We inspect dams, intakes and subsea structures for their owners, and divers now do much of that work on walls. We want a tethered underwater inspection vehicle that carries our two survey sonars.

1. Twelve vehicles a year. The first must go to dam crews this season.
2. Depth 300 m, in sea and fresh water.
3. Press itself against a vertical wall with at least 300 N and travel up and down it in contact. Every lens, lamp and sonar stays at least 100 mm from the wall.
4. At most 1.1 m long, 0.7 m wide and 1.6 m high, lifting point included. Dam galleries have narrow doors.
5. Must come apart with hand tools into sections no taller than 700 mm, for stairs and vans.
6. At most 150 kg in air. It is lifted from one point.
7. Colour zoom picture, aimed 150° to each side, 60° up and 90° down. A second, low-light view straight ahead. Lighting for both.
8. Carry our imaging sonar (145 x 145 x 260 mm, 5 kg, two M6 holes 60 mm apart underneath), aimed 75° up and down.
9. Carry our scanning sonar (370 mm long, 5.5 kg, held by four radial M6 on its 110 mm body). It sweeps all round a fore-and-aft axis and needs protection.
10. 8 kg of extra payload.
11. Work from our tether: 300 V DC, 2.8 kW, one single-mode fibre. Its receptacle takes three M5 on a 50 mm circle.
12. Build cost up to EUR 60,000 without sonars and tether. Tooling up to EUR 5,000 in all.

The maker should be a general subsea workshop with machining, sheet and plastics work in house, and outside suppliers for printing, moulding, casting, coating, electronics and sealed components.

# The design

**What the wall and the depth ask**

At 300 m the sea presses with 1025 × 9.81 × 300 = 3.0 MPa. That sizes every dry housing. The wall job sizes the thrust: 300 N forward, from a 2.8 kW supply.

I take a 125 mm propeller of 75 mm pitch in a nozzle. At 3200 rpm it should give 170 N for 1.35 N·m, so two give 340 N. Shaft power is 1.35 × 335 rad/s = 452 W each. Four horizontal thrusters set at 45° plus one vertical would be nimbler, but at 85 % efficiency five need 2.66 kW. The 300 W converter then takes the total past the supply. Four thrusters (two surge, one sway, one heave) need 2.13 kW, so I choose those. The motor is rated 1.6 N·m and drives the propeller directly.

For wall contact I put four free wheels of 125 mm on channel arms ahead of everything, at heights of 748 and 1195 mm. The surge thrusters push at 1148 mm, between the two rows, so the thrust presses on both rows: about 89 % of the thrust on the upper row, 11 % on the lower. A single upper pair would leave the vehicle free to swing. The wheels touch at y = -612.5. The foremost lamp edge lies about 137 mm behind that, and the scanning sonar 161 mm. The zoom camera swings closest: panned some 55° to one side, its rim comes within about 101 mm of the wall.

**A stack that comes apart**

One tall frame would be simpler, but it fails the 700 mm section limit. I split the frame at 220, 694 and 878 mm: a bottom bay for the scanning sonar, a tall skid round the imaging sonar, a shallow skid, and the base vehicle with its float. Sixteen laser-cut 316 joining plates and M6 screws tie the tiers. The base vehicle is about 624 mm tall from its hanging trim float to the lifting eye. The shallow skid reaches about 645 mm if the sonar cradle under it swings down.

The plates are 20 mm polypropylene. Aluminium of 5 mm has about the same bending stiffness, but sinks with 13.5 - 5.1 = 8.4 kg per square metre. The polypropylene weighs 18 kg, displaces 20.5 and floats. It is also routed straight from sheet without tooling. Cross plates are held by M6 screws into barrel nuts, because threads in the plate's edge would be weak. Square inside corners that must clear a mate get dog-bone reliefs for the cutter.

Buoyancy comes from closed-cell PVC foam, routed and painted. Most of it sits on top, and steel ballast hangs low, so the vehicle floats upright.

**Keeping water out of things that turn**

A thruster shaft has a 14 mm seal track, which runs at 2.3 m/s. A lip seal would not last at that speed under 3 MPa. I fill the motors with oil instead, and one compensator holds all four 0.3 bar above the sea. The seal then only keeps oil and water apart, and the housing needs no depth strength. Each housing has a bleed screw at the far end from its oil port.

Camera pan, camera tilt and sonar tilt are slow: 30°/s, or about 5 mm/s at the 20 mm seal. These stay dry, with seals rated 40 bar, which keeps their control boards and angle sensors out of oil. Depth pushes an output shaft inward with up to 3.02 × π/4 × 20² = 950 N, and the crossed roller bearing takes 3.1 kN static.

One drive serves all three axes. A 0.1 N·m motor through a 100 to 1 strain wave gear makes 10 N·m before losses; I count on 6. The worst axis is the sonar. Its 5.1 kg sits about 77 mm off the axis, so in air it needs 5.1 × 9.81 × 0.077 = 3.9 N·m. That cradle is unbalanced, so it gets a pin in an arc that stops it 2° past its range. The camera is clamped near its middle, and its axis crosses the tilt axis.

**Housings**

The main pod is a 160 mm aluminium tube with a 5 mm wall, bored to 4.3 mm for its caps. Hoop stress there is 3.0 × 160 / (2 × 4.3) = 56 MPa, far below yield. Even an endless tube of the 5 mm wall would buckle only at 2 × 69,000 / (1 - 0.33²) × (5 / 160)³ = 4.7 MPa. A plastic pod would be cheaper, but a 5 % loss on 2.8 kW is 140 W of heat. The chassis leads heat into the lid through a solid foot, and a fan moves the rest to the wall.

The sonar interface makes only a few watts, so it goes into an acetal bottle in the shallow skid. The heading sensor sits in that bottle's dome, away from the motor currents. The bottle's wall is 10 mm, and 9 mm where it is bored for its caps; there it sees about 17 MPa. With acetal's modulus halved to 1400 MPa for creep, the 10 mm wall buckles at about 4.4 MPa. Rubber pads in the saddles keep the U-bolts tight when pod and bottle shrink at depth.

**Making twelve a year**

Plates are routed; housings and shafts are turned; clamps and sonar arms are milled. The nozzles and the two hands of propeller are the shapes that would suit moulding, but three moulds would pass the EUR 5,000 tooling limit. They are sintered in PA12, which also lets the nozzle carry its struts and inlet guard rings in one piece. Motors, gears, bearings, seals, connectors and wheels are bought.

**Lifting**

The eye is an M12 rated 340 kg. I count 145 kg with payload, doubled for a swinging lift: 2850 N. A post carries it to a 440 mm aluminium beam under the float, screwed down 205 mm to each side of the middle. At the flange holes the section is 52 × 19 mm, and the stress is 1425 × 189 / (52 × 19² / 6) = about 86 MPa, against some 240 at yield. Eight M6 screws take the load from the top deck into the sides, but the two at y = 60, next to the beam, take most of it. Their joint in the polypropylene has still to be worked out, and the lift proof-loaded, before release. The tether's grip is shackled to the same eye, so the receptacle carries no pull.

**Leads, assembly and service**

Feed, thrusters, fibre and 24 V with data each have their own connector size, so no plug fits a socket of another kind. Two junction blocks on the deck split the lines to the lamps and to the pan and tilt drives. Leads to the camera head hang in loops long enough for full pan and tilt.

Sealed units are built and tested on the bench. The tiers are then stacked from the bottom. All thrusters, the compensator and the camera head hang from the top deck, which goes in last, before bumpers and float. For service, the top deck lifts out with its oil circuit closed once its leads are unplugged, the feed and fibre leads are freed from their clips on the deck below, and the eight side screws are out. The pod can stay strapped down: with its plugs off, the lid and electronics draw out to port through the window in the side plate, 5 mm above the sill.

**Check against the brief**

- Volume: met; every process suits twelve a year. The first vehicle this season isn't shown: suppliers' lead times have to be asked.
- Depth 300 m: the stresses worked out for pod and bottle walls are low; housings and the dry drives' seals are to be pressure-tested. Flat lids and windows still need their sums. The foam needs a grade rated for 3.0 MPa, whose density and loss of lift at depth must go into the buoyancy sum.
- Wall force: 340 N calculated, to be tested. Travel in contact: the wheels roll up and down and the heave thruster gives 170 N downward. Upward it runs in reverse, with its wash on the sonar, and what thrust is left has to be worked out. Standoff: met, 115 mm at the camera's glass and 101 mm at its rim in the worst pan, less the little that the treads give.
- Size: met, 970 × 594 × 1422 mm with wheels, bumpers and eye.
- Sections: met, 645 mm at worst.
- Mass: the budget is 71 + 30 + 18 = 119 kg. The estimated displacement is 137 kg of sea water, so I expect nearer 137 kg once trimmed. That is only 9 % under 150 kg, on estimates, so the pieces' masses must be summed before release; to be weighed.
- Views: aim met, pan 175° each way, tilt 70° up and 100° down, a fixed low-light camera and four lamps. A clear picture is missed: at 150° the pod to starboard, or a side plate's strut to port, stands in the axis, and at 60° up the axis only grazes the float band. The head needs another place, or the buyer must say which angles have to be clear.
- Imaging sonar: aim met, 90° each way. Beyond about 30°, though, the front arch above and the scanning sonar below cut into its view, so 75° is missed as a clear view. Only a new front, with this sonar ahead of both and the wheels moved out to keep it 100 mm from the wall, could cure that, if 1.1 m has room for it, so I ask the buyer: is 30° clear each way enough?
- Scanning sonar: carried, and caged against the vehicle's own sideways push: the cage's nose bears 171 N by calculation and the sway thruster gives 170 N, to be tested before release. That leaves nothing for a knock at speed, so the cage must first be made stronger. The front hoop crosses 6 mm of its 92 mm array, and each of the four rods shades about 7° of the sweep. All round is thus missed by 28°, which is also a question to the buyer.
- Payload: met by calculation for 8 kg weighed in air and no denser than steel, which weighs up to 7.0 kg under water. Sixteen 0.8 kg steel slugs can come off to make room, and at sea ten do. In fresh water the vehicle also loses 3.3 kg of buoyancy, and all sixteen give 16 × 0.694 = 11.1 kg for 7.0 + 3.3 = 10.3 kg. Ten slugs in all would leave only some 4 kg there. The six others (4.2 kg under water) and the cage's thick rods and nuts (1.5 kg) are why the float is 105 + 18 = 123 mm high: the last 18 mm are 6.9 litres and lift 6.0 kg. The payload is bolted or strapped to a slotted tray low behind the bulkhead, in a room of about 500 × 105 × 170 mm. It sits 142 mm behind the ballast pots and the rear slugs 245 mm, so at sea six slugs come off the rear rod and four out of the pots: 6 × 245 nearly equals 10 × 142, and the vehicle stays level. The two slugs left in each pot then need an M8 × 70 screw, since the M8 × 110 for four would bottom in its hole and leave them loose.
- Supply: met in steady running, 2.43 kW. If all controllers peak together, the vehicle draws 17 A. The 25 A inlet bears that, but it is 5.1 kW, so software must hold the total to 2.8 kW.
- Cost: not costed. Tooling: no moulds; jigs not costed. Neither limit is shown until both are priced, before release.

Some weak spots stay open. The surge thrusters sit high. With buoyancy about 170 mm above the mass and drag near 750 mm up, 10° of nose-down pitch comes at only about 100 N in open water, so transit with skids is slow, and software must cap the surge thrust away from the wall. Part of the heave wash strikes the imaging sonar. In fresh water the trim may be 2° nose down until tank trimming, if the five slugs that make up for the lost buoyancy all come off the rear rod: 5 × 0.694 × 245 / (134 × 170) = 0.037. The scanner's cage has little to spare. With 6 mm rods it would be a light fence: 30 to 60 N sideways at its front hoop, depending on how stiffly the nose ties the rods, would bring their M6 thread roots to yield, and the sway thruster can push with 170 N. So the rods are 12 mm with M12 ends, which bear at least 30 × (9.85 / 4.77)³ = 264 N at that hoop, though each shades about 7°. At the cage's nose, 466 mm from the post instead of 302, at least 264 × 302 / 466 = 171 N is left. The two stays behind the post, 156 mm apart, then take 170 × 466 / 156 = 508 N each. Cage and post have to stand a sideways push of 170 N at the nose before release.

Not yet in the model that follows:

- Any new front for the imaging sonar: release waits for the buyer's answer.
- Another place for the camera head, unless the buyer can do without the blocked angles.
- A stronger cage for the scanning sonar.

design.py (build123d, millimetres) builds the pieces and their assembly, and ends with product, the parts list, where each made piece names the folder of its shop programs. Its other words: bodies: what moves as one, the first standing still; joins: how the copies of a body hold; joints: a tree, each at 0 in the pose drawn; couples: gears, screws, belts and cables; cables: drawn only; order: each copy with the way it comes from, and how far; show: about six seconds of the product at work; yearly: how many are made in a year; spec: the ratings, loads, sizes and flows of such a product; drives: what moves each axis; tools: tool points with their payload; balances: it walks, flies, swims or balances; unit: two parts of one bought reducer or screw. Part 1 of 6:

FILE: design.py
"""H300 inspection ROV on two survey skids. x is to port, -y is forward."""

import math
from functools import cache

from build123d import *


# Frame: four tiers of routed polypropylene. Heights are from the floor.
SHEET = 20
OUTER = 275  # middle to the outside of the side plates
INNER = OUTER - SHEET
END = 315  # middle to the edge of the posts
BAY_TOP, TALL_TOP, SKID_TOP, BASE_TOP = 220, 694, 878, 1245
POST = 44  # width of the corner posts
BARREL_D, BARREL_L, BARREL_IN, EDGE_HOLE = 10, 16, 22, 34  # barrel nuts: diameter, length, distance from the edge, depth of the screw's hole
BARREL_SEAT = (9.9, (SHEET + BARREL_L) / 2)  # blind and tight, so that a nut keeps its depth and its way
JOIN_W, JOIN_T, JOIN_ABOVE, JOIN_BELOW = 46, 3.04, 36, 40  # joining plates, about the joint
JOIN_UP, JOIN_DOWN, JOIN_SPREAD = 24, 26, 12  # their three screws
JOIN_Y = (-262, 285)
BAY_JOIN_Y = (-285, -100, 100, 285)
FLOOR_SCREW_Y = (JOIN_Y[0], -85, 100, JOIN_Y[1])
FLOOR_Z = TALL_TOP + JOIN_UP - SHEET / 2  # undersides of the three decks
DECK_Z = SKID_TOP + JOIN_UP - SHEET / 2
TOP_Z = BASE_TOP - SHEET
DECK_FRONT, DECK_REAR, TOP_REAR = -295, 310, 335
TOP_SCREW_Y = (-380, -160, 60, 270)
TAB_Y, TAB_L, TAB_PLAY, CORNER_RELIEF = (-270, 165), 60, 0.3, 14  # the top deck rests on tabs in the base sides, behind the bumpers
RAKE = 31  # of the base vehicle's struts
STRUT_FOOT, STRUT_Z = (-303, -238, -105, -28), 915  # where the struts' four edges leave the sill
WINDOW_TOP = 1180
SKID_WINDOW = (738, 830, 262, 105, 70)  # sill, lintel, outer edge, inner edge below and above
TALL_WINDOW = (285, 400, 648, 105)  # sill, foot of the braces, lintel, its half length
GUSSET = (185, 515)  # the corner windows: inner tip, lower tip
ARCH_Y, ARCH_FOOT, ARCH_CROWN, ARCH_SPAN, ARCH_FLAT = 215, 520, 582, 214, 165
ARCH_SCREW_Z = (535, 670)
ARCH_SLOTS = [(x, 617, 68, 30) for x in (-165, -55, 55, 165)] + [(x, 667, 62, 26) for x in (-168, 168)]
BAR_Y, BAR_Z, BAR_H, BAR_SCREW = 296, 410, 86, 28  # rear bar
BAR_SLOTS = (-140, 0, 140)
LEG_FRONT, LEG_REAR, LEG_STEP, LEG_SLOT = -215, -76, 160, (-168, 112, 136, 36)
HEEL_FRONT, HEEL_FOOT, HEEL_REAR, HEEL_KNEE = 58, 185, 322, 125
BAY_FLOOR = (-200, -100, -50, 100)  # front, rear, end and half width of the tongue
BAY_FLOOR_SCREW_Y = (-175, -126)
PAYLOAD_TRAY, PAYLOAD_Z, PAYLOAD_SCREW_Y = (95, 190), 12, (115, 170)  # front and rear, underside, screws and rows of slots
BULKHEAD_Y, BULKHEAD_Z, BULKHEAD_SCREW_Z = 74, (15, 180), (70, 125)
TIE_D, RAIL_D = 16, 12
LOW_TIE, HIGH_TIE = (245, 82), (295, 1062)
WASH_D = 190  # the heave thruster's wash has spread so far at the deck
CABLE_HOLES = ((215, 250), (-150, 250))  # in the deck and the skid floor
CABLE_HOLE_D = 44
TILT_LEAD_HOLE = (26, -205, -235)  # diameter, place
FLOOR_WINDOWS = ((-120, 120, -255, 45, 60), (-85, 60, 85, 270, 25))  # the first passes the wash

# Float and bumpers
FLOAT_TOP, FLOAT_EDGE, FLOAT_INSET = 1368, 14, 2
FLOAT_FRONT, FLOAT_REAR, NOSE_Y, NOSE_FLAT, NOSE_HALF = -454, 324, -417, 62, 150
FLOAT_KNEE, FLOAT_DROP = 40, 38  # the top curves down from here to the rear
BAND_H, BAND_W = 25, 40
BAND_SCREWS = [(s * 245, y) for s in (-1, 1) for y in (-330, -50, 220)]
NOTCH_W, NOTCH_TOP, NOTCH_END = 60, 1317, -245
FLOAT_BOLTS = [(s * x, y) for s in (-1, 1) for x, y in ((170, -280), (90, 230))]
FLOAT_SEAT, FLOAT_SEAT_D = 1320, 36
WELL_D = 156
LIFT_AT, LIFT_D, LIFT_FLANGE, LIFT_PCD = (0, 55), 30, (60, 8), 45
LIFT_BEAM, LIFT_SCREW, LIFT_SLOT = (440, 64, 19.05), (205, 18), (125, 120, 28)  # under the float, from side to side
TETHER_AT, TETHER_WELL, TETHER_PCD = (0, 235), 76, 50
BEACON_AT, BEACON_WELL = (130, 130), 60
BUMPER_Z, BUMPER_H, BUMPER_T, BUMPER_R, BUMPER_SEAT = TOP_Z + SHEET / 2, 44, 22, 10, 8
BUMPER_Y, REAR_BUMPER_HALF, REAR_BUMPER_X = (-448, 326), 250, (-120, 0, 120)
KEEL = (170, -290, -160)  # half width, front, rear
KEEL_FLOAT = (160, 90, 60, 90)  # half widths above and below, height, length
KEEL_BOLT_X, KEEL_BOLT_Y = 45, -205
TRIM_FLOAT, TRIM_AT, TRIM_BOLT, TRIM_SEAT = (380, 184, 94), (55, 140), 140, (34, 15)  # it hangs under the deck

# Wheels
WHEEL_D, WHEEL_W, WHEEL_BORE = 125, 32, 12
WHEEL_X, WHEEL_Y, WHEEL_Z = 250, -550, (748, 1195)
TREAD_PITCH, TREAD_GROOVE = 9, (1.5, 2)
ARM_SECTION = (30, 20, 3)  # channel: height, depth, wall
ARM_NOSE = 20
LOW_ARM, HIGH_ARM = (-15, (-293, -53)), (-60, (-400, -110))  # rear end, bolts
CRASH_D, CRASH_WALL, CRASH_R, CRASH_X = 25, 2, 50, 235
CRASH_Y, CRASH_Z, CRASH_BOLT_Y = (-228, -340, -450), 755, (-243, -283)
CRASH_PLUG_L = 70

# Thrusters: along their own z
SURGE_X, SURGE_Y, SWAY_X, SWAY_Y, HEAVE_Y = 176, 162, -53, 10, -66
THRUSTER_DROP, THRUSTER_CLAMP, HEAVE_Z = 77, 45, 1091
THRUSTER_Z = TOP_Z - THRUSTER_DROP
MOTOR_D, MOTOR_BORE, MOTOR_SHOULDER, MOTOR_NOSE_D, MOTOR_END = 58, 52, 94, 46, 110
STATOR_D, STATOR_GAP_D, STATOR_Z, ROTOR_BORE = 50, 31, (32, 82), 20
WINDING_D, WINDING_GAP = 45, 1.7  # the potted end turns, and their distance from the housing
SHIELD_D, SHIELD_Z, MOTOR_BEARING_Z = 51, (14, 24), (16, 90)
MOTOR_SEAL_D, MOTOR_SEAL_Z, SEAL_BACK_D, TRACK_D, TRACK_L = 24, 103, 19, 14, 14  # the lip runs on a ceramic sleeve
TRACK_LEAD = (0.6, 1.5)  # the sleeve's lead-in for the lip: depth and length
MOTOR_CAP, MOTOR_CAP_SCREW_Z, MOTOR_RING_Z, WIRE_HOLE_R = 26, 4.5, 9, 18.5
OIL_PORT_Z, OIL_SEAT, BARB_L, HOSE_D = -7, (10, 0.6), 14, 6
BLEED_Z, BLEED_SEAT = 88, (8, 0.4)  # the air leaves at the top of the motor, at the far end from the oil port
COMPENSATOR_Y, COMPENSATOR, COMPENSATOR_SCREW = 172, (64, 22, 100), 22  # side and height of its head, whole height
MOTOR_EARTH_R, MOTOR_EARTH_TURN, SHIELD_EARTH_R, SHIELD_EARTH_TURN = 12.5, 55, 18, 40
SHAFT_D, PROP_BORE, PROP_Z, DRIVE_PIN_Z, SHIM_T = 12, 10, (114, 147), 118, 1
PROP_THREAD, PROP_WASHER = (144, 159), (6.4, 17, 3)
PROP_D, PROP_PITCH, PROP_PLANE, BLADES = 125, 75, 136, 4  # at 3200 rpm it takes 1.35 N m and gives 170 N
NOZZLE_D, NOZZLE_BORE, NOZZLE_Z, NOZZLE_SCREW_Z, STRUTS = 148, 128, (106, 170), 102, 4
GUARD_R, GUARD_Z, GUARD_T = (40, 52), (108, 116), 2.4  # rings that keep leads and fingers out of the inlet
CLAMP_T, CLAMP_WALL, CLAMP_EAR, CLAMP_GAP, CLAMP_FOOT = 20, 5, 10, 2, 16
FOOT_T, FOOT_ROW, FOOT_WINDOW = 44, 15, (-45, 40, 16)  # a thruster's saddle, with a row of screws ahead and one behind
FOOT_SEAT, WIDE_WASHER = (19, 5.5), (6.4, 18, 1.6)  # their heads lie sunk in the top deck, on wide washers
HEAVE_POST_T, HEAVE_POST_LEG, HEAVE_POST_FOOT, HEAVE_POST_KNEE = 48, 12, 1108, 1163
HEAVE_POST_HEAD, HEAVE_POST_ROWS = (60, 20), (15, 51)

# Strain wave drive of pan, tilt and sonar tilt
DRIVE_D, DRIVE_BORE, BARREL_Z = 68, 56, (6, 115)
NOSE_END, NOSE_SCREW_Z, NOSE_RING_Z = 24, 10.5, 15
OUTPUT_D, OUTPUT_END, OUTPUT_PCD = 20, -5, 11
ROLLER_D, ROLLER_W, ROLLER_Z, ROLLER_SHOULDER = 36, 8, 14, 30.6  # crossed roller bearing RB2008
DOWEL, DOWEL_R, DOWEL_OUT = (4, 10), 6.7, 4.5
CUP_Z, CUP_PCD, SPLINE_Z, SPLINE_D, SPLINE_W, SPLINE_PCD, GEAR_PD = 30, 17, 48.5, 50, 6, 44, 35.56
GEAR_RATIO = 100
CASE_D, CASE_END, PLATE_END = 54, 82, 88.5
SERVO_D, SERVO_GAP_D, SERVO_BORE, SERVO_Z, SERVO_WIRE_R = 38, 25.5, 17, (69, 77), 15.5
HOLLOW_D, HOLLOW_BORE, HOLLOW_BEARING_Z = 15, 11, (59.5, 82)
TAIL_D, TAIL_BORE, TAIL_START, TAIL_END, LONG_TAIL_END = 10, 10.03, 16, 98, 137
MAGNET_Z, DRIVE_PORT_Z, DRIVE_SPACER, DRIVE_BOARD_D = 94.5, 91.5, 4, 52
DRIVE_BOARD_Z = PLATE_END + DRIVE_SPACER
LEAD_NOTCH, MOTOR_NOTCH = (19, 8), (13, 5)  # in the board's rim: inner end and width
DRIVE_INLET, MOTOR_SOCKET, HALL_SOCKET = (9, 11.5), (13.5, -5.5), (-15, -8.5)
CAP_Z, CAP_RING_Z, CAP_SCREW_Z, CAP_END = 101, 104, 110.5, 119
CAP_ROOM_D, CAP_ROOM_Z = 48, 107  # for the board's plugs
BASE_END, BASE_PORT_Z, BASE_PCD = 143, 129, 50
THIN_BORE, THIN_Z = 63, (26, 80, 99)  # stainless barrels are thinned between the seals: start, end before a port, end without
COLLAR_D, COLLAR_W, BOSS_D, BOSS_HOLE = 84, 22, 19, 16
NOSE_ANGLES, CASE_ANGLES = (0, 120, 240), (60, 180, 300)
RADIAL_ANGLES = (30, 150, 270)
SADDLE_T, SADDLE_DROP, SADDLE_SEAT, OUTPUT_COUNTERBORE = 28, 46, 4, 7.5

# Camera head and lamps: along their own z, looking toward +z
PAN_Y, TILT_X, TILT_DOWN = -320, -66, 7
PAN_Z = TOP_Z - BASE_END
TILT_Z = PAN_Z - SADDLE_DROP - CLAMP_GAP
CAMERA_D, CAMERA_BORE, CAMERA_L, CAMERA_CLAMP_Z, CAMERA_CAP_D, CAMERA_CAP_L = 68, 58, 157, 51, 64, 46
CAMERA_BEZEL_D, CAMERA_GLASS, CAMERA_RECESS, CAMERA_COLLAR = 88, (56, 10), (74, 1), (72, 16)
CAMERA_SPIGOT, CAMERA_PLATE_T, CAMERA_PLATE_PCD, ZOOM_SCREW, CAMERA_WALL = 14, 3.04, 47, 10, 2
CAMERA_LAND_D = 62  # the collar sits on this land, caught between the cap's step and the body
LAMP_D, LAMP_L, NOSE_CAMERA_L, LAMP_BEZEL_D, LAMP_GLASS = 48, 92, 62, 56, (38, 8)
LAMP_ROOM_D, LAMP_ROOM, LED_BOARD_D, LED_SCREW, PAD_T = 33, 8.5, 32, 12, 0.5
NOSE_MODULE_Z, NOSE_ROOM_D = 29, 18  # the nose camera's plug and slack lie behind it
BEZEL_PITCH, BEZEL_THREAD, BEZEL_LIP = 1.5, 10, 3
LAMP_X, LAMP_Y, LAMP_Z, LAMP_DOWN, LAMP_CLAMP_Z, LAMP_CLAMP_T = 220, -415, 1152, 15, 40, 16
TWIN_SPREAD, TWIN_REACH, TWIN_CLAMP_Z, TWIN_HUB = 34, 36, 59, 16
SLIT = 5
NOSE_CAMERA = (-367, 1250)  # its rear face: y, z
NOSE_CLAMP_Y, NOSE_CLAMP_T, NOSE_CLAMP_X, NOSE_SLOT_END = -391, 14, 40, -362

# Electronics pod, across the deck: along its own z
POD_X, POD_Y, POD_Z = -215, 120, 1000
POD_D, POD_BORE, POD_SEAT_D, POD_L, POD_DOME, POD_DOME_T, POD_FACE = 160, 150, 151.4, 360, 30, 14, 20
POD_SPIGOT, POD_SCREW_Z, POD_RING_Z, POD_SCREWS = 32, 8, (15, 23), 4
POD_PORT_PCD, POD_PORTS, POD_HOOP_X = 112, 12, (-150, 110)
POD_INLET_Y, POD_ANODE_Y = 22, -20
CHASSIS_W, CHASSIS_T, CHASSIS_DROP, CHASSIS_Z = 120, 12.7, 2, (50, 359)
DISC_T, DISC_SCREW_X, POD_EARTH_Y = 12, 45, 50
FAN, FAN_PITCH, FAN_BORE, FAN_HUB, FAN_Y, FAN_SOCKET = (60, 25), 50, 57, 31, 22, (42, -20)
RETURN_D, RETURN_AT, RETURN_SLOT = 28, (42, -36), (0, -58, 50, 16)  # where the air comes back to the fan
CHASSIS_FOOT, FLANGE_SCREW, TONGUE_SCREW_X = (64, 24, 25), (9, -27), 22  # the foot leads the chassis's heat into the lid
CONTROL_BOARD, CONTROL_Z, POWER_BOARD, POWER_Z = (100, 130), 250, (110, 90), 107
CONTROL_OUTLETS, CONTROL_ROW = (36, 24, 5.5, -12, -28), 58  # sockets, from the board's middle
PWM_SOCKETS, PWM_ROW, CONTROL_INLET, DEPTH_SOCKET = (13, 25), -58, (42, -46), (42, 38)
PROBE_Y, PROBE_T, PROBE_SCREW, PROBE_SOCKET = 66, 3, 10, -42
POWER_OUTLETS, POWER_ROW, POWER_INLET = (-34, -17, 0, 17, 34), 36, 33
BOARD_T, BOARD_EDGE, SPACER = 1.6, 5, 6
MUX, MUX_Z, BRICK, BRICK_Z = (100, 70, 26), 120, (116, 50, 14), 190
ESC, ESC_AT = (54, 46, 16), [(x, z) for z in (248, 298) for x in (-29, 29)]  # the hottest units lie next to the lid
HOOP_D = 6
# A rubber pad in each saddle keeps the hoop tight when pod and bottle shrink in deep, cold water
CUSHION_W, CUSHION_T, CUSHION_SQUEEZE, CUSHION_SEAT_D = 12, 8, 1.6, 17
BIG_GROOVE = (2.85, 4)  # depth and width, for 3.5 cord
# A housing's mouth is wider where its screws pass, so that the O-ring clears their holes: step on the radius, its length, end of the lead-in
RELIEF, BIG_RELIEF = (0.5, 6.7, 8.2), (0.7, 11.5, 13.7)
SPLICE, SPLICE_H, SPLICE_PORT, SPLICE_PORT_Z, SPLICE_SCREW, SPLICE_ANODE = 78, 43, 18, 23, 29, 27
SPLICE_ROOM, SPLICE_LID, SPLICE_GLAND, SPLICE_PCD, TERMINALS = (50, 30), (71, 4, 5), (55.3, 1.55), 62, (38, 12, 8)
SPLICE_AT = ((-132, -135, 0), (135, -125, -90))  # x, y, angle; behind the sweep of the camera head

# Interface bottle in the shallow skid
BOTTLE_X, BOTTLE_Y, BOTTLE_Z, BOTTLE_HOOP_Y = -192, -272, 795, (-145, 10)
BOTTLE_D, BOTTLE_BORE, BOTTLE_L, BOTTLE_DOME, BOTTLE_FACE = 90, 72, 320, 40, 14
BOTTLE_SPIGOT, BOTTLE_SCREW_Z, BOTTLE_RING_Z, BOTTLE_PCD, SWITCH_SCREW = 24, 8, 15, 36, 25
BOTTLE_ANODE_Y, COMPASS, COMPASS_DEPTH = 33, (40, 22, 8), 12  # the compass lies in the acetal dome, far from motors and their currents

# Imaging sonar on its rotator
SONAR_Z, SONAR_ARM_X, SONAR_ARM_T, SONAR_NOSE_X = 430, 167, 15.88, -127
ARM_TOP_W, ARM_NECK_W, EYE_D, ARM_SCREW_Y = 130, 66, 110, (-45, 0, 45)
ARM_HOLES = ((532, 40), (600, 52), (665, 40))  # height, diameter
ANODE_AT = (32, 566)
ANODE, SMALL_ANODE, POD_ANODE = (30, 10), (20, 10), (38, 25)  # diameter and height
SONAR_SWING, STOP_R, STOP_PIN, STOP_DEPTH, STOP_PAST = 90, 28, (6, 20), 4, 2  # a pin in an arc stops the cradle just past its range
HUB_T, HUB_SCREW, PIVOT_D, PIVOT_HEAD_D, PIVOT_PCD, BUSH_D = 10, 28, 16, 38, 27, 22
BEAM_Y, BEAM_T, BEAM_X, BEAM_SEAT, BEAM_KEEL = 20, 25.4, (-155, 115), 418, 332
SONAR_HALF, SONAR_H, SONAR_Y, SONAR_SCREW_X = 72, 144, (-74, 170), (-10, 50)
BRACKET, BRACKET_Z, BRACKET_SCREW_X, BRACKET_SLOT = (244, 66, 40), 665, 109, (156, 14, 25)

# Scanning sonar, cage and ballast
SCAN_Z, SCAN_POST_Y, SCAN_POST_HALF, SCAN_POST_SCREW_X = 125, -70, 92, 35
STAY_X, STAY_Z = 78, 160  # two stays from the post to the bulkhead
SLEEVE_D, SLEEVE_BORE, SLEEVE_L, SLEEVE_PCD, SLEEVE_SCREW_Z = 150, 110, 110, 130, (35, 85)
SCANNER_D, SCANNER_L = 144, 132
CAGE_R, CAGE_D, CAGE_TAIL, CAGE_KNEE, CAGE_RAKE, CAGE_BEND = 96, 12, 20, 448, 14, 30
CAGE_HOOP_Z, CAGE_HOOP_D, CAGE_BOSS_R, CAGE_SOCKET, CAGE_THREAD = (142, 302), 6, 22, 10, 56
POT_X, POT_D, POT_Z, POT_BORE, POT_DEPTH, POT_SCREW_Z = 205, 132, (4, 218), 84, 150, (40, 160)
POT_VENT = (8, 37.5)  # diameter and radius
SLUG_D, SLUG_BORE, SLUG_H = 82, TIE_D + 0.5, 20
POT_SLUGS = 4  # in each pot
KEEL_SLUGS, KEEL_SLUGS_X, KEEL_COLLAR = 8, 85, (28, 12)  # more ride on the low tie rod, behind the bulkhead, and are slid along it to level the vehicle

# Wet-mate connectors, with the 7/16-20 UNF stud of the micro circular series
STUD_D, STUD_PITCH, STUD_L, STUD_TAP, STUD_WALL = 11.11, 1.27, 12.7, 15, 13
BIG_STUD_D, BIG_STUD_PITCH, BIG_STUD_L = 15.88, 1.411, 19  # 5/8-18 UNF, of the power series
SHELL = {"signal": 13, "thruster": 15, "fibre": 10, "power": 20}  # no plug fits a socket of another kind
PLUG_TIP, ELBOW_Z, ELBOW_OUT = 58, 15, 3
WIRE_BUSH, WIRE_SLEEVE = (6, 5, 10), (4, 3.2, 7.5)  # hole, bore, length
LUG_T, LUG_L, LUG_D = 1.6, 14, 4.2  # earth lugs: palm, screw to mouth, barrel

# P-clips: where a lead passes, and the angle at which the screw lies from it
LEAD_D, CLIP_T, CLIP_REACH = 7, 1.2, 11.5
TOP_CLIPS = {"nose camera aft": (195, -110, 0), "nose camera fore": (70, -192, -90), "camera aft": (183, -110, 180), "camera middle": (70, -180, 90), "camera fore": (-110, -180, 90),
             "pan": (-124, -236, 180), "upper lamp": (100, -235, 90), "lower lamp": (100, -247, -90)}  # under the top deck
DECK_CLIPS = {"power": (70, 228, -90), "fibre": (70, 242, 90), "junction": (90, 16, -90)}
UNDER_CLIPS = {"bottle port": (100, 250, 90), "bottle starboard": (-110, 250, 90)}  # under the deck
POST_CLIPS = {"scanner high": (279, 590, 0), "scanner low": (279, 310, 0)}  # on the tall skid's starboard rear post

PITCH = {3: 0.5, 4: 0.7, 5: 0.8, 6: 1, 8: 1.25, 12: 1.75, STUD_D: STUD_PITCH, BIG_STUD_D: BIG_STUD_PITCH}
CLEAR = {3: 3.4, 4: 4.5, 5: 5.5, 6: 6.6, 8: 9, 12: 13.5}
KEY = {3: 2.5, 4: 3, 5: 4, 6: 5, 8: 6, 12: 10}
WASHER = {4: (4.3, 9, 0.8), 6: (6.4, 12, 1.6), 8: (8.4, 16, 1.6), 12: (13, 24, 2.5)}
WASHER_T = WASHER[6][2]
SLIP = 0.03  # taken off a spigot's radius
GRIP = 0.005  # interference of a bearing seat, on the radius
END_PLAY = 0.2  # of a pair of bearings, or the shim on a single one
X, Y, Z = Vector(1, 0, 0), Vector(0, 1, 0), Vector(0, 0, 1)
UP = (Align.CENTER, Align.CENTER, Align.MIN)
DOWN = (Align.CENTER, Align.CENTER, Align.MAX)
SIDES = (-1, 1)


# ---------------------------------------------------------------- features
# Each acts on the piece being built, and notes itself in FEATURES for the machine programs.

FEATURES = []


def at(point, z=Z, x=None):
    """A place with its z, and perhaps its x, along the given ways."""
    z = Vector(z)
    return Location(Plane(origin=point, x_dir=x or (Y if abs(z.X) > 0.9 else X), z_dir=z))


def on_top(points, z):
    return [Pos(x, y, z) for x, y in points]


def polar(pcd, angles):
    return [(pcd / 2 * math.cos(math.radians(a)), pcd / 2 * math.sin(math.radians(a))) for a in angles]


def spaced(count, first=0):
    return [first + k * 360 / count for k in range(count)]


def radial(d, z, angles):
    """Places on a cylinder's skin, looking outward."""
    return [Rot(0, 0, a) * at((d / 2, 0, z), X) for a in angles]


def lifted(places, by):
    return [p * Pos(0, 0, by) for p in places]


def flipped(places, by=0):
    """The places moved along their z, and turned over."""
    return [p * Pos(0, 0, by) * Rot(180, 0, 0) for p in places]


def mirrored(half):
    """An outline from its half on +x."""
    return [*half, *[(-c[0], *c[1:]) for c in reversed(half) if c[0]]]


def outline(*corners):
    """A closed sketch. A corner's third size rounds it, or chamfers it if negative."""
    with BuildSketch() as sketch:
        with BuildLine():
            Polyline(*[c[:2] for c in corners], close=True)
        make_face()
        for x, y, size in [c for c in corners if len(c) > 2]:
            corner = sketch.vertices().sort_by_distance((x, y, 0))[0]
            fillet(corner, size) if size > 0 else chamfer(corner, -size)
    return sketch.sketch


def disc(d, x=0, y=0):
    with BuildSketch() as sketch:
        with Locations((x, y)):
            Circle(d / 2)
    return sketch.sketch


def slot(x, y, length, width, angle=0):
    with BuildSketch() as sketch:
        with Locations((x, y)):
            SlotOverall(length, width, rotation=angle)
    return sketch.sketch


def panel(x0, x1, y0, y1, r):
    return outline((x0, y0, r), (x1, y0, r), (x1, y1, r), (x0, y1, r))


def plate(edge, thickness, windows=()):
    """Extrudes an outline with its windows."""
    with BuildSketch() as sketch:
        add(edge)
        for window in windows:
            add(window, mode=Mode.SUBTRACT)
    extrude(sketch.sketch, thickness, dir=Z)
    FEATURES.append(dict(kind="plate", sketch=sketch.sketch, thickness=thickness))


def pocket(sketch, place, depth):
    """Sinks a sketch into the face at place."""
    extrude(place * sketch, depth, dir=-Plane(place).z_dir, mode=Mode.SUBTRACT)
    FEATURES.append(dict(kind="pocket", sketch=sketch, place=place, depth=depth))


def turned(*corners):
    """Revolves a section of (radius, z) corners about z."""
    section = outline(*corners)
    revolve(Plane.XZ * section, Axis.Z)
    FEATURES.append(dict(kind="turned", sketch=section))


def groove(r, z, depth=1.6, width=2.65):
    """The corners of an O-ring groove in a spigot, going toward +z; with a negative depth, in a bore."""
    return [(r, z), (r - depth, z), (r - depth, z + width), (r, z + width)]


def mouth(r, z, way, relief=RELIEF):
    """The corners of a sealing bore, from its land out to its mouth at z; the bore lies toward way."""
    step, length, lead = relief
    return [(r, z + way * lead), (r + step, z + way * length), (r + step, z, -0.3)]


def necked(r, relief=RELIEF):
    """The radius of a spigot where it takes its screws."""
    return r + relief[0] - 0.05


def neck(r, z, way, relief=RELIEF):
    """The corners of the spigot that fits such a mouth, from its shoulder at z to its land."""
    end = relief[1] - 0.3
    return [(necked(r, relief), z), (necked(r, relief), z + way * end), (r, z + way * (end + relief[0]))]


def dog_bone(x, y, way_x, way_y):
    """Clears an inside corner of a routed plate for a square mate; the ways point into the open."""
    return disc(CORNER_RELIEF, x + way_x * CORNER_RELIEF / 3, y + way_y * CORNER_RELIEF / 3)


def sink(places, d, depth):
    with Locations(*places):
        Cylinder(d / 2, depth, align=DOWN, mode=Mode.SUBTRACT)


def drill(places, d, depth, flat=False):
    sink(places, d, depth)
    FEATURES.extend(dict(kind="hole", place=p, d=d, depth=depth, flat=flat) for p in places)


def ream(place, d, depth):
    drill([place], d, depth)
    FEATURES[-1]["ream"] = True


def tap(places, m, depth, beyond=None):
    """Tapped holes; the core is drilled 2.5 pitches deeper unless beyond says how much."""
    core, bottom = round(m - PITCH[m] + 0.01, 1), depth + (2.5 * PITCH[m] if beyond is None else beyond)
    sink(places, m, depth)
    if bottom > depth:
        sink(places, core, bottom)
    FEATURES.extend(dict(kind="hole", place=p, d=core, depth=bottom, tap=m, tap_depth=depth) for p in places)


def countersink(places, m, depth):
    """Clearance holes for ISO 10642 heads."""
    sink(places, CLEAR[m], depth)
    with Locations(*places):
        Cone(m / 2, 1.12 * m, 0.62 * m, align=DOWN, mode=Mode.SUBTRACT)
    FEATURES.extend(dict(kind="hole", place=p, d=CLEAR[m], depth=depth, countersink=2.24 * m) for p in places)


def bolt_holes(points, m=6, thickness=SHEET):
    drill(on_top(points, thickness), CLEAR[m], thickness)


def edge_screws(half, heights):
    """Places on both ends of a cross member."""
    return [at((s * half, h, SHEET / 2), s * X, Y) for s in SIDES for h in heights]


def barrel_seats(screws):
    """Where the barrel nuts of these edge screws lie in the plate's face."""
    return [at((p * Pos(0, 0, -BARREL_IN)).position + Z * SHEET / 2, Z, Plane(p).z_dir) for p in screws]


def barrel_holes(screws):
    drill(barrel_seats(screws), *BARREL_SEAT, flat=True)
    drill(screws, CLEAR[6], EDGE_HOLE)


def bent(points, r, d, wall=0):
    """Sweeps a rod or tube through points, with bends of radius r."""
    with BuildLine() as path:
        FilletPolyline(*points, radius=r)
    with BuildSketch(Plane(origin=points[0], z_dir=Vector(points[1]) - Vector(points[0]))) as section:
        Circle(d / 2)
        if wall:
            Circle(d / 2 - wall, mode=Mode.SUBTRACT)
    sweep(section.sketch, path.wire())
    FEATURES.append(dict(kind="bent", points=points, r=r, d=d, wall=wall))


def hexagon(flats, z, height, mode=Mode.ADD):
    with BuildSketch(Plane.XY.offset(z)) as sketch:
        RegularPolygon(flats / 2, 6, major_radius=False)
    extrude(sketch.sketch, height, mode=mode)


def ring(outside, bore, z0, z1):
    turned((bore / 2, z0), (outside / 2, z0), (outside / 2, z1), (bore / 2, z1))


# ---------------------------------------------------------------- frame
# Side plates are drawn in (y, height), cross plates in (x, height), decks in (x, y).

def join_below(ys, level):
    return [(y + s * JOIN_SPREAD, level - JOIN_DOWN) for y in ys for s in SIDES]


def raked(foot, z):
    return (foot - (z - STRUT_Z) * math.tan(math.radians(RAKE)), z)


def clip_holes(clips):
    tap([Pos(x, y, SHEET) * Rot(0, 0, a) * Pos(CLIP_REACH, 0, 0) for x, y, a in clips.values()], 4, SHEET, 0)


def nose_line(inset):
    """Half of the float's front edge, set back by inset."""
    return [(NOSE_FLAT, NOSE_Y + inset, 120), (NOSE_HALF, FLOAT_FRONT + inset, 120)]


def float_plan(inset, front_r, rear_r):
    return outline(*mirrored([*nose_line(inset), (OUTER - inset, FLOAT_FRONT + inset, front_r), (OUTER - inset, FLOAT_REAR - inset, rear_r)]))


DECK_EDGE = edge_screws(INNER, FLOOR_SCREW_Y)
TOP_EDGE = edge_screws(INNER, TOP_SCREW_Y)
TOP_REAR_EDGE = [at((x, TOP_REAR, SHEET / 2), Y) for x in REAR_BUMPER_X]
ARCH_EDGE = edge_screws(INNER, ARCH_SCREW_Z)
BAR_EDGE = edge_screws(INNER, (BAR_Z - BAR_SCREW, BAR_Z + BAR_SCREW))
BAY_FLOOR_EDGE = edge_screws(INNER, BAY_FLOOR_SCREW_Y)
PAYLOAD_EDGE = edge_screws(INNER, PAYLOAD_SCREW_Y)
BULKHEAD_EDGE = edge_screws(INNER, BULKHEAD_SCREW_Z)
SCAN_POST_EDGE = [at((s * SCAN_POST_SCREW_X, SHEET, SHEET / 2), -Y) for s in SIDES]
POD_HOOP_R, BOTTLE_HOOP_R = (POD_D + HOOP_D) / 2, (BOTTLE_D + HOOP_D) / 2
POD_HOOP_LEGS = [(x, POD_Y + s * POD_HOOP_R) for x in POD_HOOP_X for s in SIDES]
BOTTLE_HOOP_LEGS = [(BOTTLE_X + s * BOTTLE_HOOP_R, y) for y in BOTTLE_HOOP_Y for s in SIDES]
CRASH_BOLTS = [(s * CRASH_X, y) for s in SIDES for y in CRASH_BOLT_Y]
KEEL_BOLTS = [(s * KEEL_BOLT_X, KEEL_BOLT_Y) for s in SIDES]
TRIM_HOLES = [(s * TRIM_BOLT, 0) for s in SIDES]
TRIM_BOLTS = [(TRIM_AT[0] + x, TRIM_AT[1] + y) for x, y in TRIM_HOLES]
SPLICE_HOLES = [(s * SPLICE_SCREW, s * SPLICE_SCREW) for s in SIDES]
SPLICE_BOLTS = [tuple((Pos(x, y) * Rot(0, 0, a) * Pos(*hole)).position)[:2] for x, y, a in SPLICE_AT for hole in SPLICE_HOLES]
SONAR_ARM_SCREWS = [(s * (SONAR_ARM_X + SONAR_ARM_T / 2), y) for s in SIDES for y in ARM_SCREW_Y]
FOOT_HOLES = [(s * CLAMP_FOOT, THRUSTER_CLAMP + k * FOOT_ROW) for s in SIDES for k in SIDES]  # across and along a thruster
SADDLE_SCREWS = [*[(s * SURGE_X + a, SURGE_Y + b) for s in SIDES for a, b in FOOT_HOLES], *[(SWAY_X - b, SWAY_Y + a) for a, b in FOOT_HOLES]]
HEAVE_POST_SCREWS = [(THRUSTER_DROP + row, HEAVE_Y + s * CLAMP_FOOT) for row in HEAVE_POST_ROWS for s in SIDES]
LIFT_HOLES = [(s * LIFT_SCREW[0], k * LIFT_SCREW[1]) for s in SIDES for k in SIDES]
LIFT_SCREWS, LIFT_FLANGE_HOLES = [(LIFT_AT[0] + x, LIFT_AT[1] + y) for x, y in LIFT_HOLES], polar(LIFT_PCD, spaced(4, 45))
COMPENSATOR_HOLES = [(s * COMPENSATOR_SCREW, s * COMPENSATOR_SCREW) for s in SIDES]
COMPENSATOR_SCREWS = [(x, COMPENSATOR_Y + y) for x, y in COMPENSATOR_HOLES]
FEET = SADDLE_SCREWS + HEAVE_POST_SCREWS + COMPENSATOR_SCREWS
STAYS = [(s * STAY_X, STAY_Z) for s in SIDES]
PAN_SCREWS = [(x, PAN_Y + y) for x, y in polar(BASE_PCD, spaced(4, 45))]
TETHER_SCREWS = [(TETHER_AT[0] + x, TETHER_AT[1] + y) for x, y in polar(TETHER_PCD, spaced(3, 90))]
NOSE_CLAMP_SCREWS = [(s * NOSE_CLAMP_X, NOSE_CLAMP_Y) for s in SIDES]


@cache
def make_base_side():
    front, second, third, fourth = STRUT_FOOT
    knee = STRUT_Z + (END + front) / math.tan(math.radians(RAKE))
    rear, notch = END - POST, TAB_L / 2 + TAB_PLAY
    with BuildPart() as side:
        plate(outline((END, SKID_TOP, 3), (END, BASE_TOP, 6), (FLOAT_FRONT + 9, BASE_TOP, 6), (*raked(front, WINDOW_TOP + 8), 20), (-END, knee, 60), (-END, SKID_TOP, 3)), SHEET, [
            outline((*raked(second, STRUT_Z), 35), (*raked(third, STRUT_Z), 18), (*raked(third, WINDOW_TOP), 20), (*raked(second, WINDOW_TOP), 10)),
            outline((*raked(fourth, STRUT_Z), 45), (rear, STRUT_Z, 15), (rear, HIGH_TIE[1] - 25, 20), (rear - 18, HIGH_TIE[1] - 5, 20), (rear - 18, WINDOW_TOP, 15), (*raked(fourth, WINDOW_TOP), 12)),
            *[outline((y - notch, TOP_Z), (y + notch, TOP_Z), (y + notch, BASE_TOP + 1), (y - notch, BASE_TOP + 1)) for y in TAB_Y],
            *[dog_bone(y + s * notch, TOP_Z, -s, 1) for y in TAB_Y for s in SIDES]])
        bolt_holes([*[(y, DECK_Z + SHEET / 2) for y in FLOOR_SCREW_Y], *[(y, TOP_Z + SHEET / 2) for y in TOP_SCREW_Y], *[(y, WHEEL_Z[1]) for y in HIGH_ARM[1]], (LAMP_Y, LAMP_Z), HIGH_TIE])
    return side.part


@cache
def make_skid_side():
    sill, lintel, far, foot, head = SKID_WINDOW
    with BuildPart() as side:
        plate(panel(-END, END, TALL_TOP, SKID_TOP, 3), SHEET, [outline((s * foot, sill, 14), (s * far, sill, 14), (s * far, lintel, 14), (s * head, lintel, 14)) for s in SIDES])
        bolt_holes([*[(y, FLOOR_Z + SHEET / 2) for y in FLOOR_SCREW_Y], *join_below(JOIN_Y, SKID_TOP), *[(y, WHEEL_Z[0]) for y in LOW_ARM[1]]])
    return side.part


@cache
def make_tall_side():
    sill, knee, lintel, head = TALL_WINDOW
    far = END - POST
    with BuildPart() as side:
        plate(panel(-END, END, BAY_TOP, TALL_TOP, 3), SHEET, [
            outline(*mirrored([(far, sill, 25), (far, knee, 100), (head, lintel, 30)])),
            *[outline((s * GUSSET[0], lintel, 12), (s * far, lintel, 12), (s * far, GUSSET[1], 8)) for s in SIDES]])
        bolt_holes([*join_below(JOIN_Y, TALL_TOP), *[(y, BAY_TOP + JOIN_UP) for y in BAY_JOIN_Y], *[(s * ARCH_Y, z) for s in SIDES for z in ARCH_SCREW_Z], *[(BAR_Y, BAR_Z + s * BAR_SCREW) for s in SIDES]])
        clip_holes(POST_CLIPS)
    return side.part


@cache
def make_leg_plate():
    with BuildPart() as leg:
        plate(outline((-END, BAY_TOP, 3), (-END, LEG_STEP, 14), (LEG_FRONT, LEG_STEP, 10), (LEG_FRONT, 0, 8), (LEG_REAR, 0, 8), (LEG_REAR, BAY_TOP, 3)), SHEET, [slot(*LEG_SLOT, 90)])
        bolt_holes([*join_below(BAY_JOIN_Y[:2], BAY_TOP), *[(y, SHEET / 2) for y in BAY_FLOOR_SCREW_Y]])
    return leg.part


@cache
def make_heel_plate():
    with BuildPart() as heel:
        plate(outline((HEEL_FRONT, BAY_TOP, 3), (HEEL_FRONT, 0, 8), (HEEL_FOOT, 0, 20), (HEEL_REAR, HEEL_KNEE, 30), (HEEL_REAR, BAY_TOP, 8)), SHEET,
              [outline((HEEL_FRONT + 55, 32, 10), (HEEL_REAR - 38, 170, 10), (HEEL_FRONT + 55, 170, 10))])
        bolt_holes([*join_below(BAY_JOIN_Y[2:], BAY_TOP), *[(BULKHEAD_Y, z) for z in BULKHEAD_SCREW_Z], *[(y, PAYLOAD_Z + SHEET / 2) for y in PAYLOAD_SCREW_Y], LOW_TIE])
    return heel.part


@cache
def make_arch_plate():
    with BuildPart() as arch:
        plate(outline(*mirrored([(ARCH_FLAT, ARCH_CROWN, 110), (ARCH_SPAN, ARCH_FOOT, 5), (INNER, ARCH_FOOT), (INNER, TALL_TOP)])), SHEET, [slot(*s) for s in ARCH_SLOTS])
        bolt_holes([(s * BRACKET_SCREW_X, BRACKET_Z) for s in SIDES])
        barrel_holes(ARCH_EDGE)
    return arch.part


@cache
def make_rear_bar():
    with BuildPart() as bar:
        plate(outline(*mirrored([(INNER, BAR_Z - BAR_H / 2), (INNER, BAR_Z + BAR_H / 2)])), SHEET, [slot(x, BAR_Z, 116, 38) for x in BAR_SLOTS])
        barrel_holes(BAR_EDGE)
    return bar.part


@cache
def make_bulkhead():
    with BuildPart() as bulkhead:
        plate(outline(*mirrored([(INNER, z) for z in BULKHEAD_Z])), SHEET)
        bolt_holes([(s * POT_X, z) for s in SIDES for z in POT_SCREW_Z], 8)
        bolt_holes(STAYS)
        barrel_holes(BULKHEAD_EDGE)
    return bulkhead.part


@cache
def make_bay_floor():
    front, rear, tongue, half = BAY_FLOOR
    with BuildPart() as floor:  # drawn with its underside up
        plate(outline(*mirrored([(INNER, front), (INNER, rear), (half, rear, 10), (half, tongue, 10)])), SHEET)
        countersink(on_top([(s * SCAN_POST_SCREW_X, SCAN_POST_Y) for s in SIDES], SHEET), 6, SHEET)
        barrel_holes(BAY_FLOOR_EDGE)
    return floor.part


@cache
def make_payload_tray():
    with BuildPart() as tray:  # its slots take M6 screws or straps
        plate(outline(*mirrored([(INNER, y) for y in PAYLOAD_TRAY])), SHEET, [slot(x, y, 110, CLEAR[6]) for x in (-130, 0, 130) for y in PAYLOAD_SCREW_Y])
        barrel_holes(PAYLOAD_EDGE)
    return tray.part


@cache
def make_skid_floor():
    with BuildPart() as floor:
        plate(outline(*mirrored([(INNER, DECK_FRONT), (INNER, DECK_REAR)])), SHEET, [disc(CABLE_HOLE_D, *CABLE_HOLES[1]), *[panel(*w) for w in FLOOR_WINDOWS]])
        bolt_holes([*CRASH_BOLTS, *BOTTLE_HOOP_LEGS])
        countersink(on_top(SONAR_ARM_SCREWS, SHEET), 6, SHEET)
        barrel_holes(DECK_EDGE)
    return floor.part


@cache
def make_deck():
    with BuildPart() as deck:
        plate(outline(*mirrored([(INNER, DECK_FRONT), (INNER, DECK_REAR)])), SHEET, [disc(WASH_D, 0, HEAVE_Y), disc(CABLE_HOLE_D, *CABLE_HOLES[0]), disc(*TILT_LEAD_HOLE)])
        bolt_holes(POD_HOOP_LEGS)
        tap(on_top(KEEL_BOLTS + TRIM_BOLTS, SHEET), 6, SHEET, 0)
        clip_holes(DECK_CLIPS | UNDER_CLIPS)
        tap(on_top(SPLICE_BOLTS, SHEET), 5, SHEET, 0)
        barrel_holes(DECK_EDGE)
    return deck.part


@cache
def make_top_deck():
    inset, half = 12, NOTCH_W / 2 + 1
    tabs = [(x, y + s * TAB_L / 2) for y in TAB_Y for x, s in ((INNER, -1), (OUTER, -1), (OUTER, 1), (INNER, 1))]
    with BuildPart() as deck:
        plate(outline(*mirrored([(half, NOSE_SLOT_END, 8), (half, NOSE_Y + inset), *nose_line(inset), (INNER, FLOAT_FRONT + inset), *tabs, (INNER, TOP_REAR)])), SHEET,
              [disc(WELL_D - 4, 0, HEAVE_Y), disc(26, *TETHER_AT), slot(0, NOTCH_END - 8, 60, 26, 90),
               *[dog_bone(k * INNER, y + s * TAB_L / 2, k, s) for k in SIDES for y in TAB_Y for s in SIDES]])
        pocket(slot(0, (NOSE_SLOT_END + NOTCH_END) / 2, NOTCH_END - NOSE_SLOT_END + 30, 21, 90), Pos(0, 0, SHEET), 7)  # for the nose camera's plug
        drill(on_top(FEET, SHEET), *FOOT_SEAT, flat=True)
        bolt_holes(FEET, 6, SHEET - FOOT_SEAT[1])
        countersink(on_top(PAN_SCREWS, SHEET), 5, SHEET)
        bolt_holes([*FLOAT_BOLTS, BEACON_AT], 8)
        bolt_holes(LIFT_SCREWS)
        tap(on_top(BAND_SCREWS, SHEET), 6, SHEET, 0)
        tap(on_top([*TETHER_SCREWS, *NOSE_CLAMP_SCREWS], SHEET), 5, SHEET, 0)
        clip_holes(TOP_CLIPS)
        barrel_holes(TOP_EDGE + TOP_REAR_EDGE)
    return deck.part


@cache
def make_joining_plate():
    half = JOIN_W / 2
    with BuildPart() as joiner:
        plate(outline(*mirrored([(half, -JOIN_BELOW, 5), (half, JOIN_ABOVE - 34, 40), (half - 12, JOIN_ABOVE, 10)])), JOIN_T, [disc(CLEAR[6], *p) for p in [(0, JOIN_UP), *join_below([0], 0)]])
    return joiner.part


def tie(d, length=2 * INNER):
    with BuildPart() as rod:
        Cylinder(d / 2, length)
        tap([at((0, 0, s * length / 2), s * Z) for s in SIDES], 6, 16)
    return rod.part


STAY_L = BULKHEAD_Y - SCAN_POST_Y - SHEET


@cache
def make_scanner_stay():
    return tie(TIE_D, STAY_L)


@cache
def make_tie_rod():
    return tie(TIE_D)


@cache
def make_skid_rod():
    return tie(RAIL_D)


# ---------------------------------------------------------------- float and bumpers

FLOAT_H = FLOAT_TOP - BASE_TOP
FLOAT_CURVE = ((FLOAT_REAR - FLOAT_KNEE) ** 2 + FLOAT_DROP**2) / (2 * FLOAT_DROP)
FLOAT_HOLES = [(WELL_D, 0, HEAVE_Y), (TETHER_WELL, *TETHER_AT), (BEACON_WELL, *BEACON_AT), (LIFT_D + 1, *LIFT_AT)]
FLOAT_PLAN, FOOT_PLAN = (FLOAT_INSET, 18, 38), (BAND_W + 1, 12, 12)
LIFT_POST_H = FLOAT_H - LIFT_BEAM[2]


def lift_plan(play):
    length, width, _ = LIFT_BEAM
    return panel(-length / 2 - play, length / 2 + play, -width / 2 - play, width / 2 + play, 10 + play)


def lift_rooms():
    """Outlines and depths of the float's pockets for the lifting beam and the post's flange."""
    return [(Pos(*LIFT_AT) * lift_plan(1.5), 20), (disc(LIFT_FLANGE[0] + 3, *LIFT_AT), 35)]


@cache
def make_float():
    with BuildPart() as foam:
        extrude(Pos(0, 0, BAND_H) * float_plan(*FLOAT_PLAN), FLOAT_H - BAND_H, dir=Z)
        with BuildSketch(Plane.YZ):
            with BuildLine():
                tail = RadiusArc((FLOAT_KNEE, FLOAT_H), (FLOAT_REAR, FLOAT_H - FLOAT_DROP), FLOAT_CURVE)
                Polyline(tail @ 1, (FLOAT_REAR, FLOAT_H + 1), (FLOAT_KNEE, FLOAT_H + 1), tail @ 0)
            make_face()
        extrude(amount=OUTER, both=True, mode=Mode.SUBTRACT)
        crown = [f for f in foam.faces() if f.normal_at().Z > 0.5]
        fillet([e for f in crown for e in f.edges() if abs(e.center().Y - FLOAT_KNEE) > 1], FLOAT_EDGE)
        extrude(float_plan(*FOOT_PLAN), BAND_H, dir=Z)  # the foot inside the band
        crest = NOTCH_TOP - BASE_TOP - NOTCH_W / 2
        extrude(slot(0, (FLOAT_FRONT + NOTCH_END) / 2, NOTCH_END - FLOAT_FRONT + NOTCH_W, NOTCH_W, 90), crest, dir=Z, mode=Mode.SUBTRACT)
        vault = outline((0, 0), (NOTCH_W / 2, 0), (NOTCH_W / 2, NOTCH_END - FLOAT_FRONT + NOTCH_W / 2, NOTCH_W / 2 - 0.01), (0, NOTCH_END - FLOAT_FRONT + NOTCH_W / 2))
        revolve(Pos(0, FLOAT_FRONT, crest) * vault, Axis((0, 0, crest), Y), mode=Mode.SUBTRACT)
        for d, x, y in FLOAT_HOLES:
            sink([Pos(x, y, FLOAT_H)], d, FLOAT_H)
        for room, depth in lift_rooms():
            extrude(room, depth, dir=Z, mode=Mode.SUBTRACT)
        sink(on_top(FLOAT_BOLTS, FLOAT_H), FLOAT_SEAT_D, FLOAT_TOP - FLOAT_SEAT)
        drill(on_top(FLOAT_BOLTS, FLOAT_SEAT - BASE_TOP), CLEAR[8], FLOAT_SEAT - BASE_TOP)
    return foam.part


@cache
def make_float_band():
    with BuildPart() as band:
        plate(float_plan(0, 20, 40), BAND_H, [float_plan(BAND_W, 12, 12), panel(-NOTCH_W / 2 - 1, NOTCH_W / 2 + 1, FLOAT_FRONT, NOSE_SLOT_END, 1)])
        countersink(on_top(BAND_SCREWS, BAND_H), 6, BAND_H)
    return band.part


def bumper(start, end, screws):
    with BuildPart() as strip:
        plate(panel(start, end, -BUMPER_H / 2, BUMPER_H / 2, 18), BUMPER_T)
        fillet(strip.edges().group_by(Axis.Z)[-1], BUMPER_R)
        drill(on_top(screws, BUMPER_T), 13, BUMPER_T - BUMPER_SEAT, flat=True)
        drill(on_top(screws, BUMPER_SEAT), CLEAR[6], BUMPER_SEAT)
    return strip.part


@cache
def make_side_bumper():
    return bumper(*BUMPER_Y, [(y, 0) for y in TOP_SCREW_Y])


@cache
def make_rear_bumper():
    return bumper(-REAR_BUMPER_HALF, REAR_BUMPER_HALF, [(x, 0) for x in REAR_BUMPER_X])


@cache
def make_lifting_post():
    d, t = LIFT_FLANGE
    with BuildPart() as post:
        turned((0, 0), (d / 2, 0, -0.5), (d / 2, t, -0.5), (LIFT_D / 2, t, 2), (LIFT_D / 2, LIFT_POST_H, -1), (0, LIFT_POST_H))
        tap([Pos(0, 0, LIFT_POST_H)], 12, 24)
        drill(flipped(on_top(LIFT_FLANGE_HOLES, 0)), CLEAR[6], t)
    return post.part


@cache
def make_lifting_beam():  # takes the lift and the tether's pull to the side plates
    x, length, width = LIFT_SLOT
    with BuildPart() as beam:
        plate(lift_plan(0), LIFT_BEAM[2], [slot(s * x, 0, length, width) for s in SIDES])
        tap(on_top(LIFT_HOLES + LIFT_FLANGE_HOLES, LIFT_BEAM[2]), 6, LIFT_BEAM[2], 0)
    return beam.part


@cache
def make_keel_plate():
    with BuildPart() as keel:
        plate(panel(-KEEL[0], KEEL[0], KEEL[1], KEEL[2], 8), SHEET)
        bolt_holes(KEEL_BOLTS)
    return keel.part


@cache
def make_keel_float():
    top, bottom, height, length = KEEL_FLOAT
    with BuildPart() as foam:
        plate(outline(*mirrored([(bottom, -height, 30), (top, -12, 8), (top, 0)])), length)
        drill([at((s * KEEL_BOLT_X, 0, length / 2), Y) for s in SIDES], 7, height)
    return foam.part


@cache
def make_trim_float():
    (w, length, height), (seat, sunk), (nut_x, nut_y) = TRIM_FLOAT, TRIM_SEAT, POD_HOOP_LEGS[3]
    with BuildPart() as foam:  # drawn with its underside up; the window is for a nut of the pod's hoop
        plate(panel(-w / 2, w / 2, -length / 2, length / 2, 25), height, [disc(26, nut_x - TRIM_AT[0], TRIM_AT[1] - nut_y)])
        for place in on_top(TRIM_HOLES, height):
            pocket(disc(seat), place, sunk)
        drill(on_top(TRIM_HOLES, height - sunk), 8, height - sunk)
    return foam.part


# ---------------------------------------------------------------- wheel gear

def wheel_arm(rear, bolts):
    """A channel along x, its back on z = 0."""
    height, depth, wall = ARM_SECTION
    with BuildPart() as arm:
        with BuildSketch(Plane.YZ.offset(WHEEL_Y - ARM_NOSE)):
            Rectangle(height, depth, align=(Align.CENTER, Align.MIN))
            with Locations((0, wall)):
                Rectangle(height - 2 * wall, depth, align=(Align.CENTER, Align.MIN), mode=Mode.SUBTRACT)
        extrude(amount=rear - WHEEL_Y + ARM_NOSE)
        drill(flipped(on_top([(y, 0) for y in bolts], 0)), CLEAR[6], wall)
        drill(flipped([Pos(WHEEL_Y, 0, 0)]), CLEAR[8], wall)
    return arm.part


@cache
def make_lower_wheel_arm():
    return wheel_arm(*LOW_ARM)


@cache
def make_upper_wheel_arm():
    return wheel_arm(*HIGH_ARM)


AXLE_COLLAR = OUTER - WHEEL_X - WHEEL_W / 2 - 0.5
AXLE_L = AXLE_COLLAR + WHEEL_W + 1


@cache
def make_axle_sleeve():
    r = WHEEL_BORE / 2 - 0.1
    with BuildPart() as sleeve:
        turned((4.1, 0), (10, 0, -0.5), (10, AXLE_COLLAR), (r, AXLE_COLLAR), (r, AXLE_L, -0.4), (4.1, AXLE_L))
    return sleeve.part


@cache
def make_wheel():
    r, w = WHEEL_D / 2, WHEEL_W / 2
    face = [(WHEEL_BORE / 2, w), (15, w), (18, w - 6), (r - 19, w - 6), (r - 16, w - 1), (r - 13, w - 1), (r - 12, w), (r, w, 8), *groove(r, (TREAD_PITCH - TREAD_GROOVE[1]) / 2, *TREAD_GROOVE)[::-1]]
    with BuildPart() as wheel:
        turned(*face, *[(c[0], -c[1], *c[2:]) for c in reversed(face)])
    return wheel.part

@cache
def make_crash_bar():
    z = FLOOR_Z - CRASH_D / 2
    half = [(CRASH_X, CRASH_Y[0], z), (CRASH_X, CRASH_Y[1], z), (CRASH_X, CRASH_Y[2], CRASH_Z)]
    with BuildPart() as bar:
        bent(mirrored(half), CRASH_R, CRASH_D, CRASH_WALL)
        drill(on_top(CRASH_BOLTS, FLOOR_Z), CLEAR[6], CRASH_D)
        drill([Pos(0, CRASH_Y[2], CRASH_Z + CRASH_D / 2)], 4, CRASH_D)  # floods and vents the bow
    return bar.part


@cache
def make_crash_bar_plug():
    r = CRASH_D / 2 - CRASH_WALL - 0.15
    with BuildPart() as plug:  # backs the tube under its bolts
        turned((0, -CRASH_PLUG_L), (r, -CRASH_PLUG_L, -1), (r, 0), (CRASH_D / 2, 0), (CRASH_D / 2, 3, -1), (0, 3))
        drill([at((0, r, y - CRASH_Y[0]), Y) for y in CRASH_BOLT_Y], 7, 2 * r)
    return plug.part


# ---------------------------------------------------------------- thruster

MOTOR_CAP_SCREWS = radial(MOTOR_D, MOTOR_CAP_SCREW_Z, RADIAL_ANGLES)
NOZZLE_SCREW_ANGLES = spaced(STRUTS, 45)
SHIELD_HOLE = Pos(0, WIRE_HOLE_R, SHIELD_Z[1])
MOTOR_FLOOR = STUD_WALL - MOTOR_CAP
MOTOR_EARTH = Pos(0, -MOTOR_EARTH_R, MOTOR_FLOOR) * Rot(0, 0, MOTOR_EARTH_TURN)
SHIELD_EARTH = Pos(0, -SHIELD_EARTH_R, SHIELD_Z[0]) * Rot(0, 0, SHIELD_EARTH_TURN) * Rot(180, 0, 0)
OIL_PORT = at((0, OIL_SEAT[1] - MOTOR_D / 2, OIL_PORT_Z), -Y)
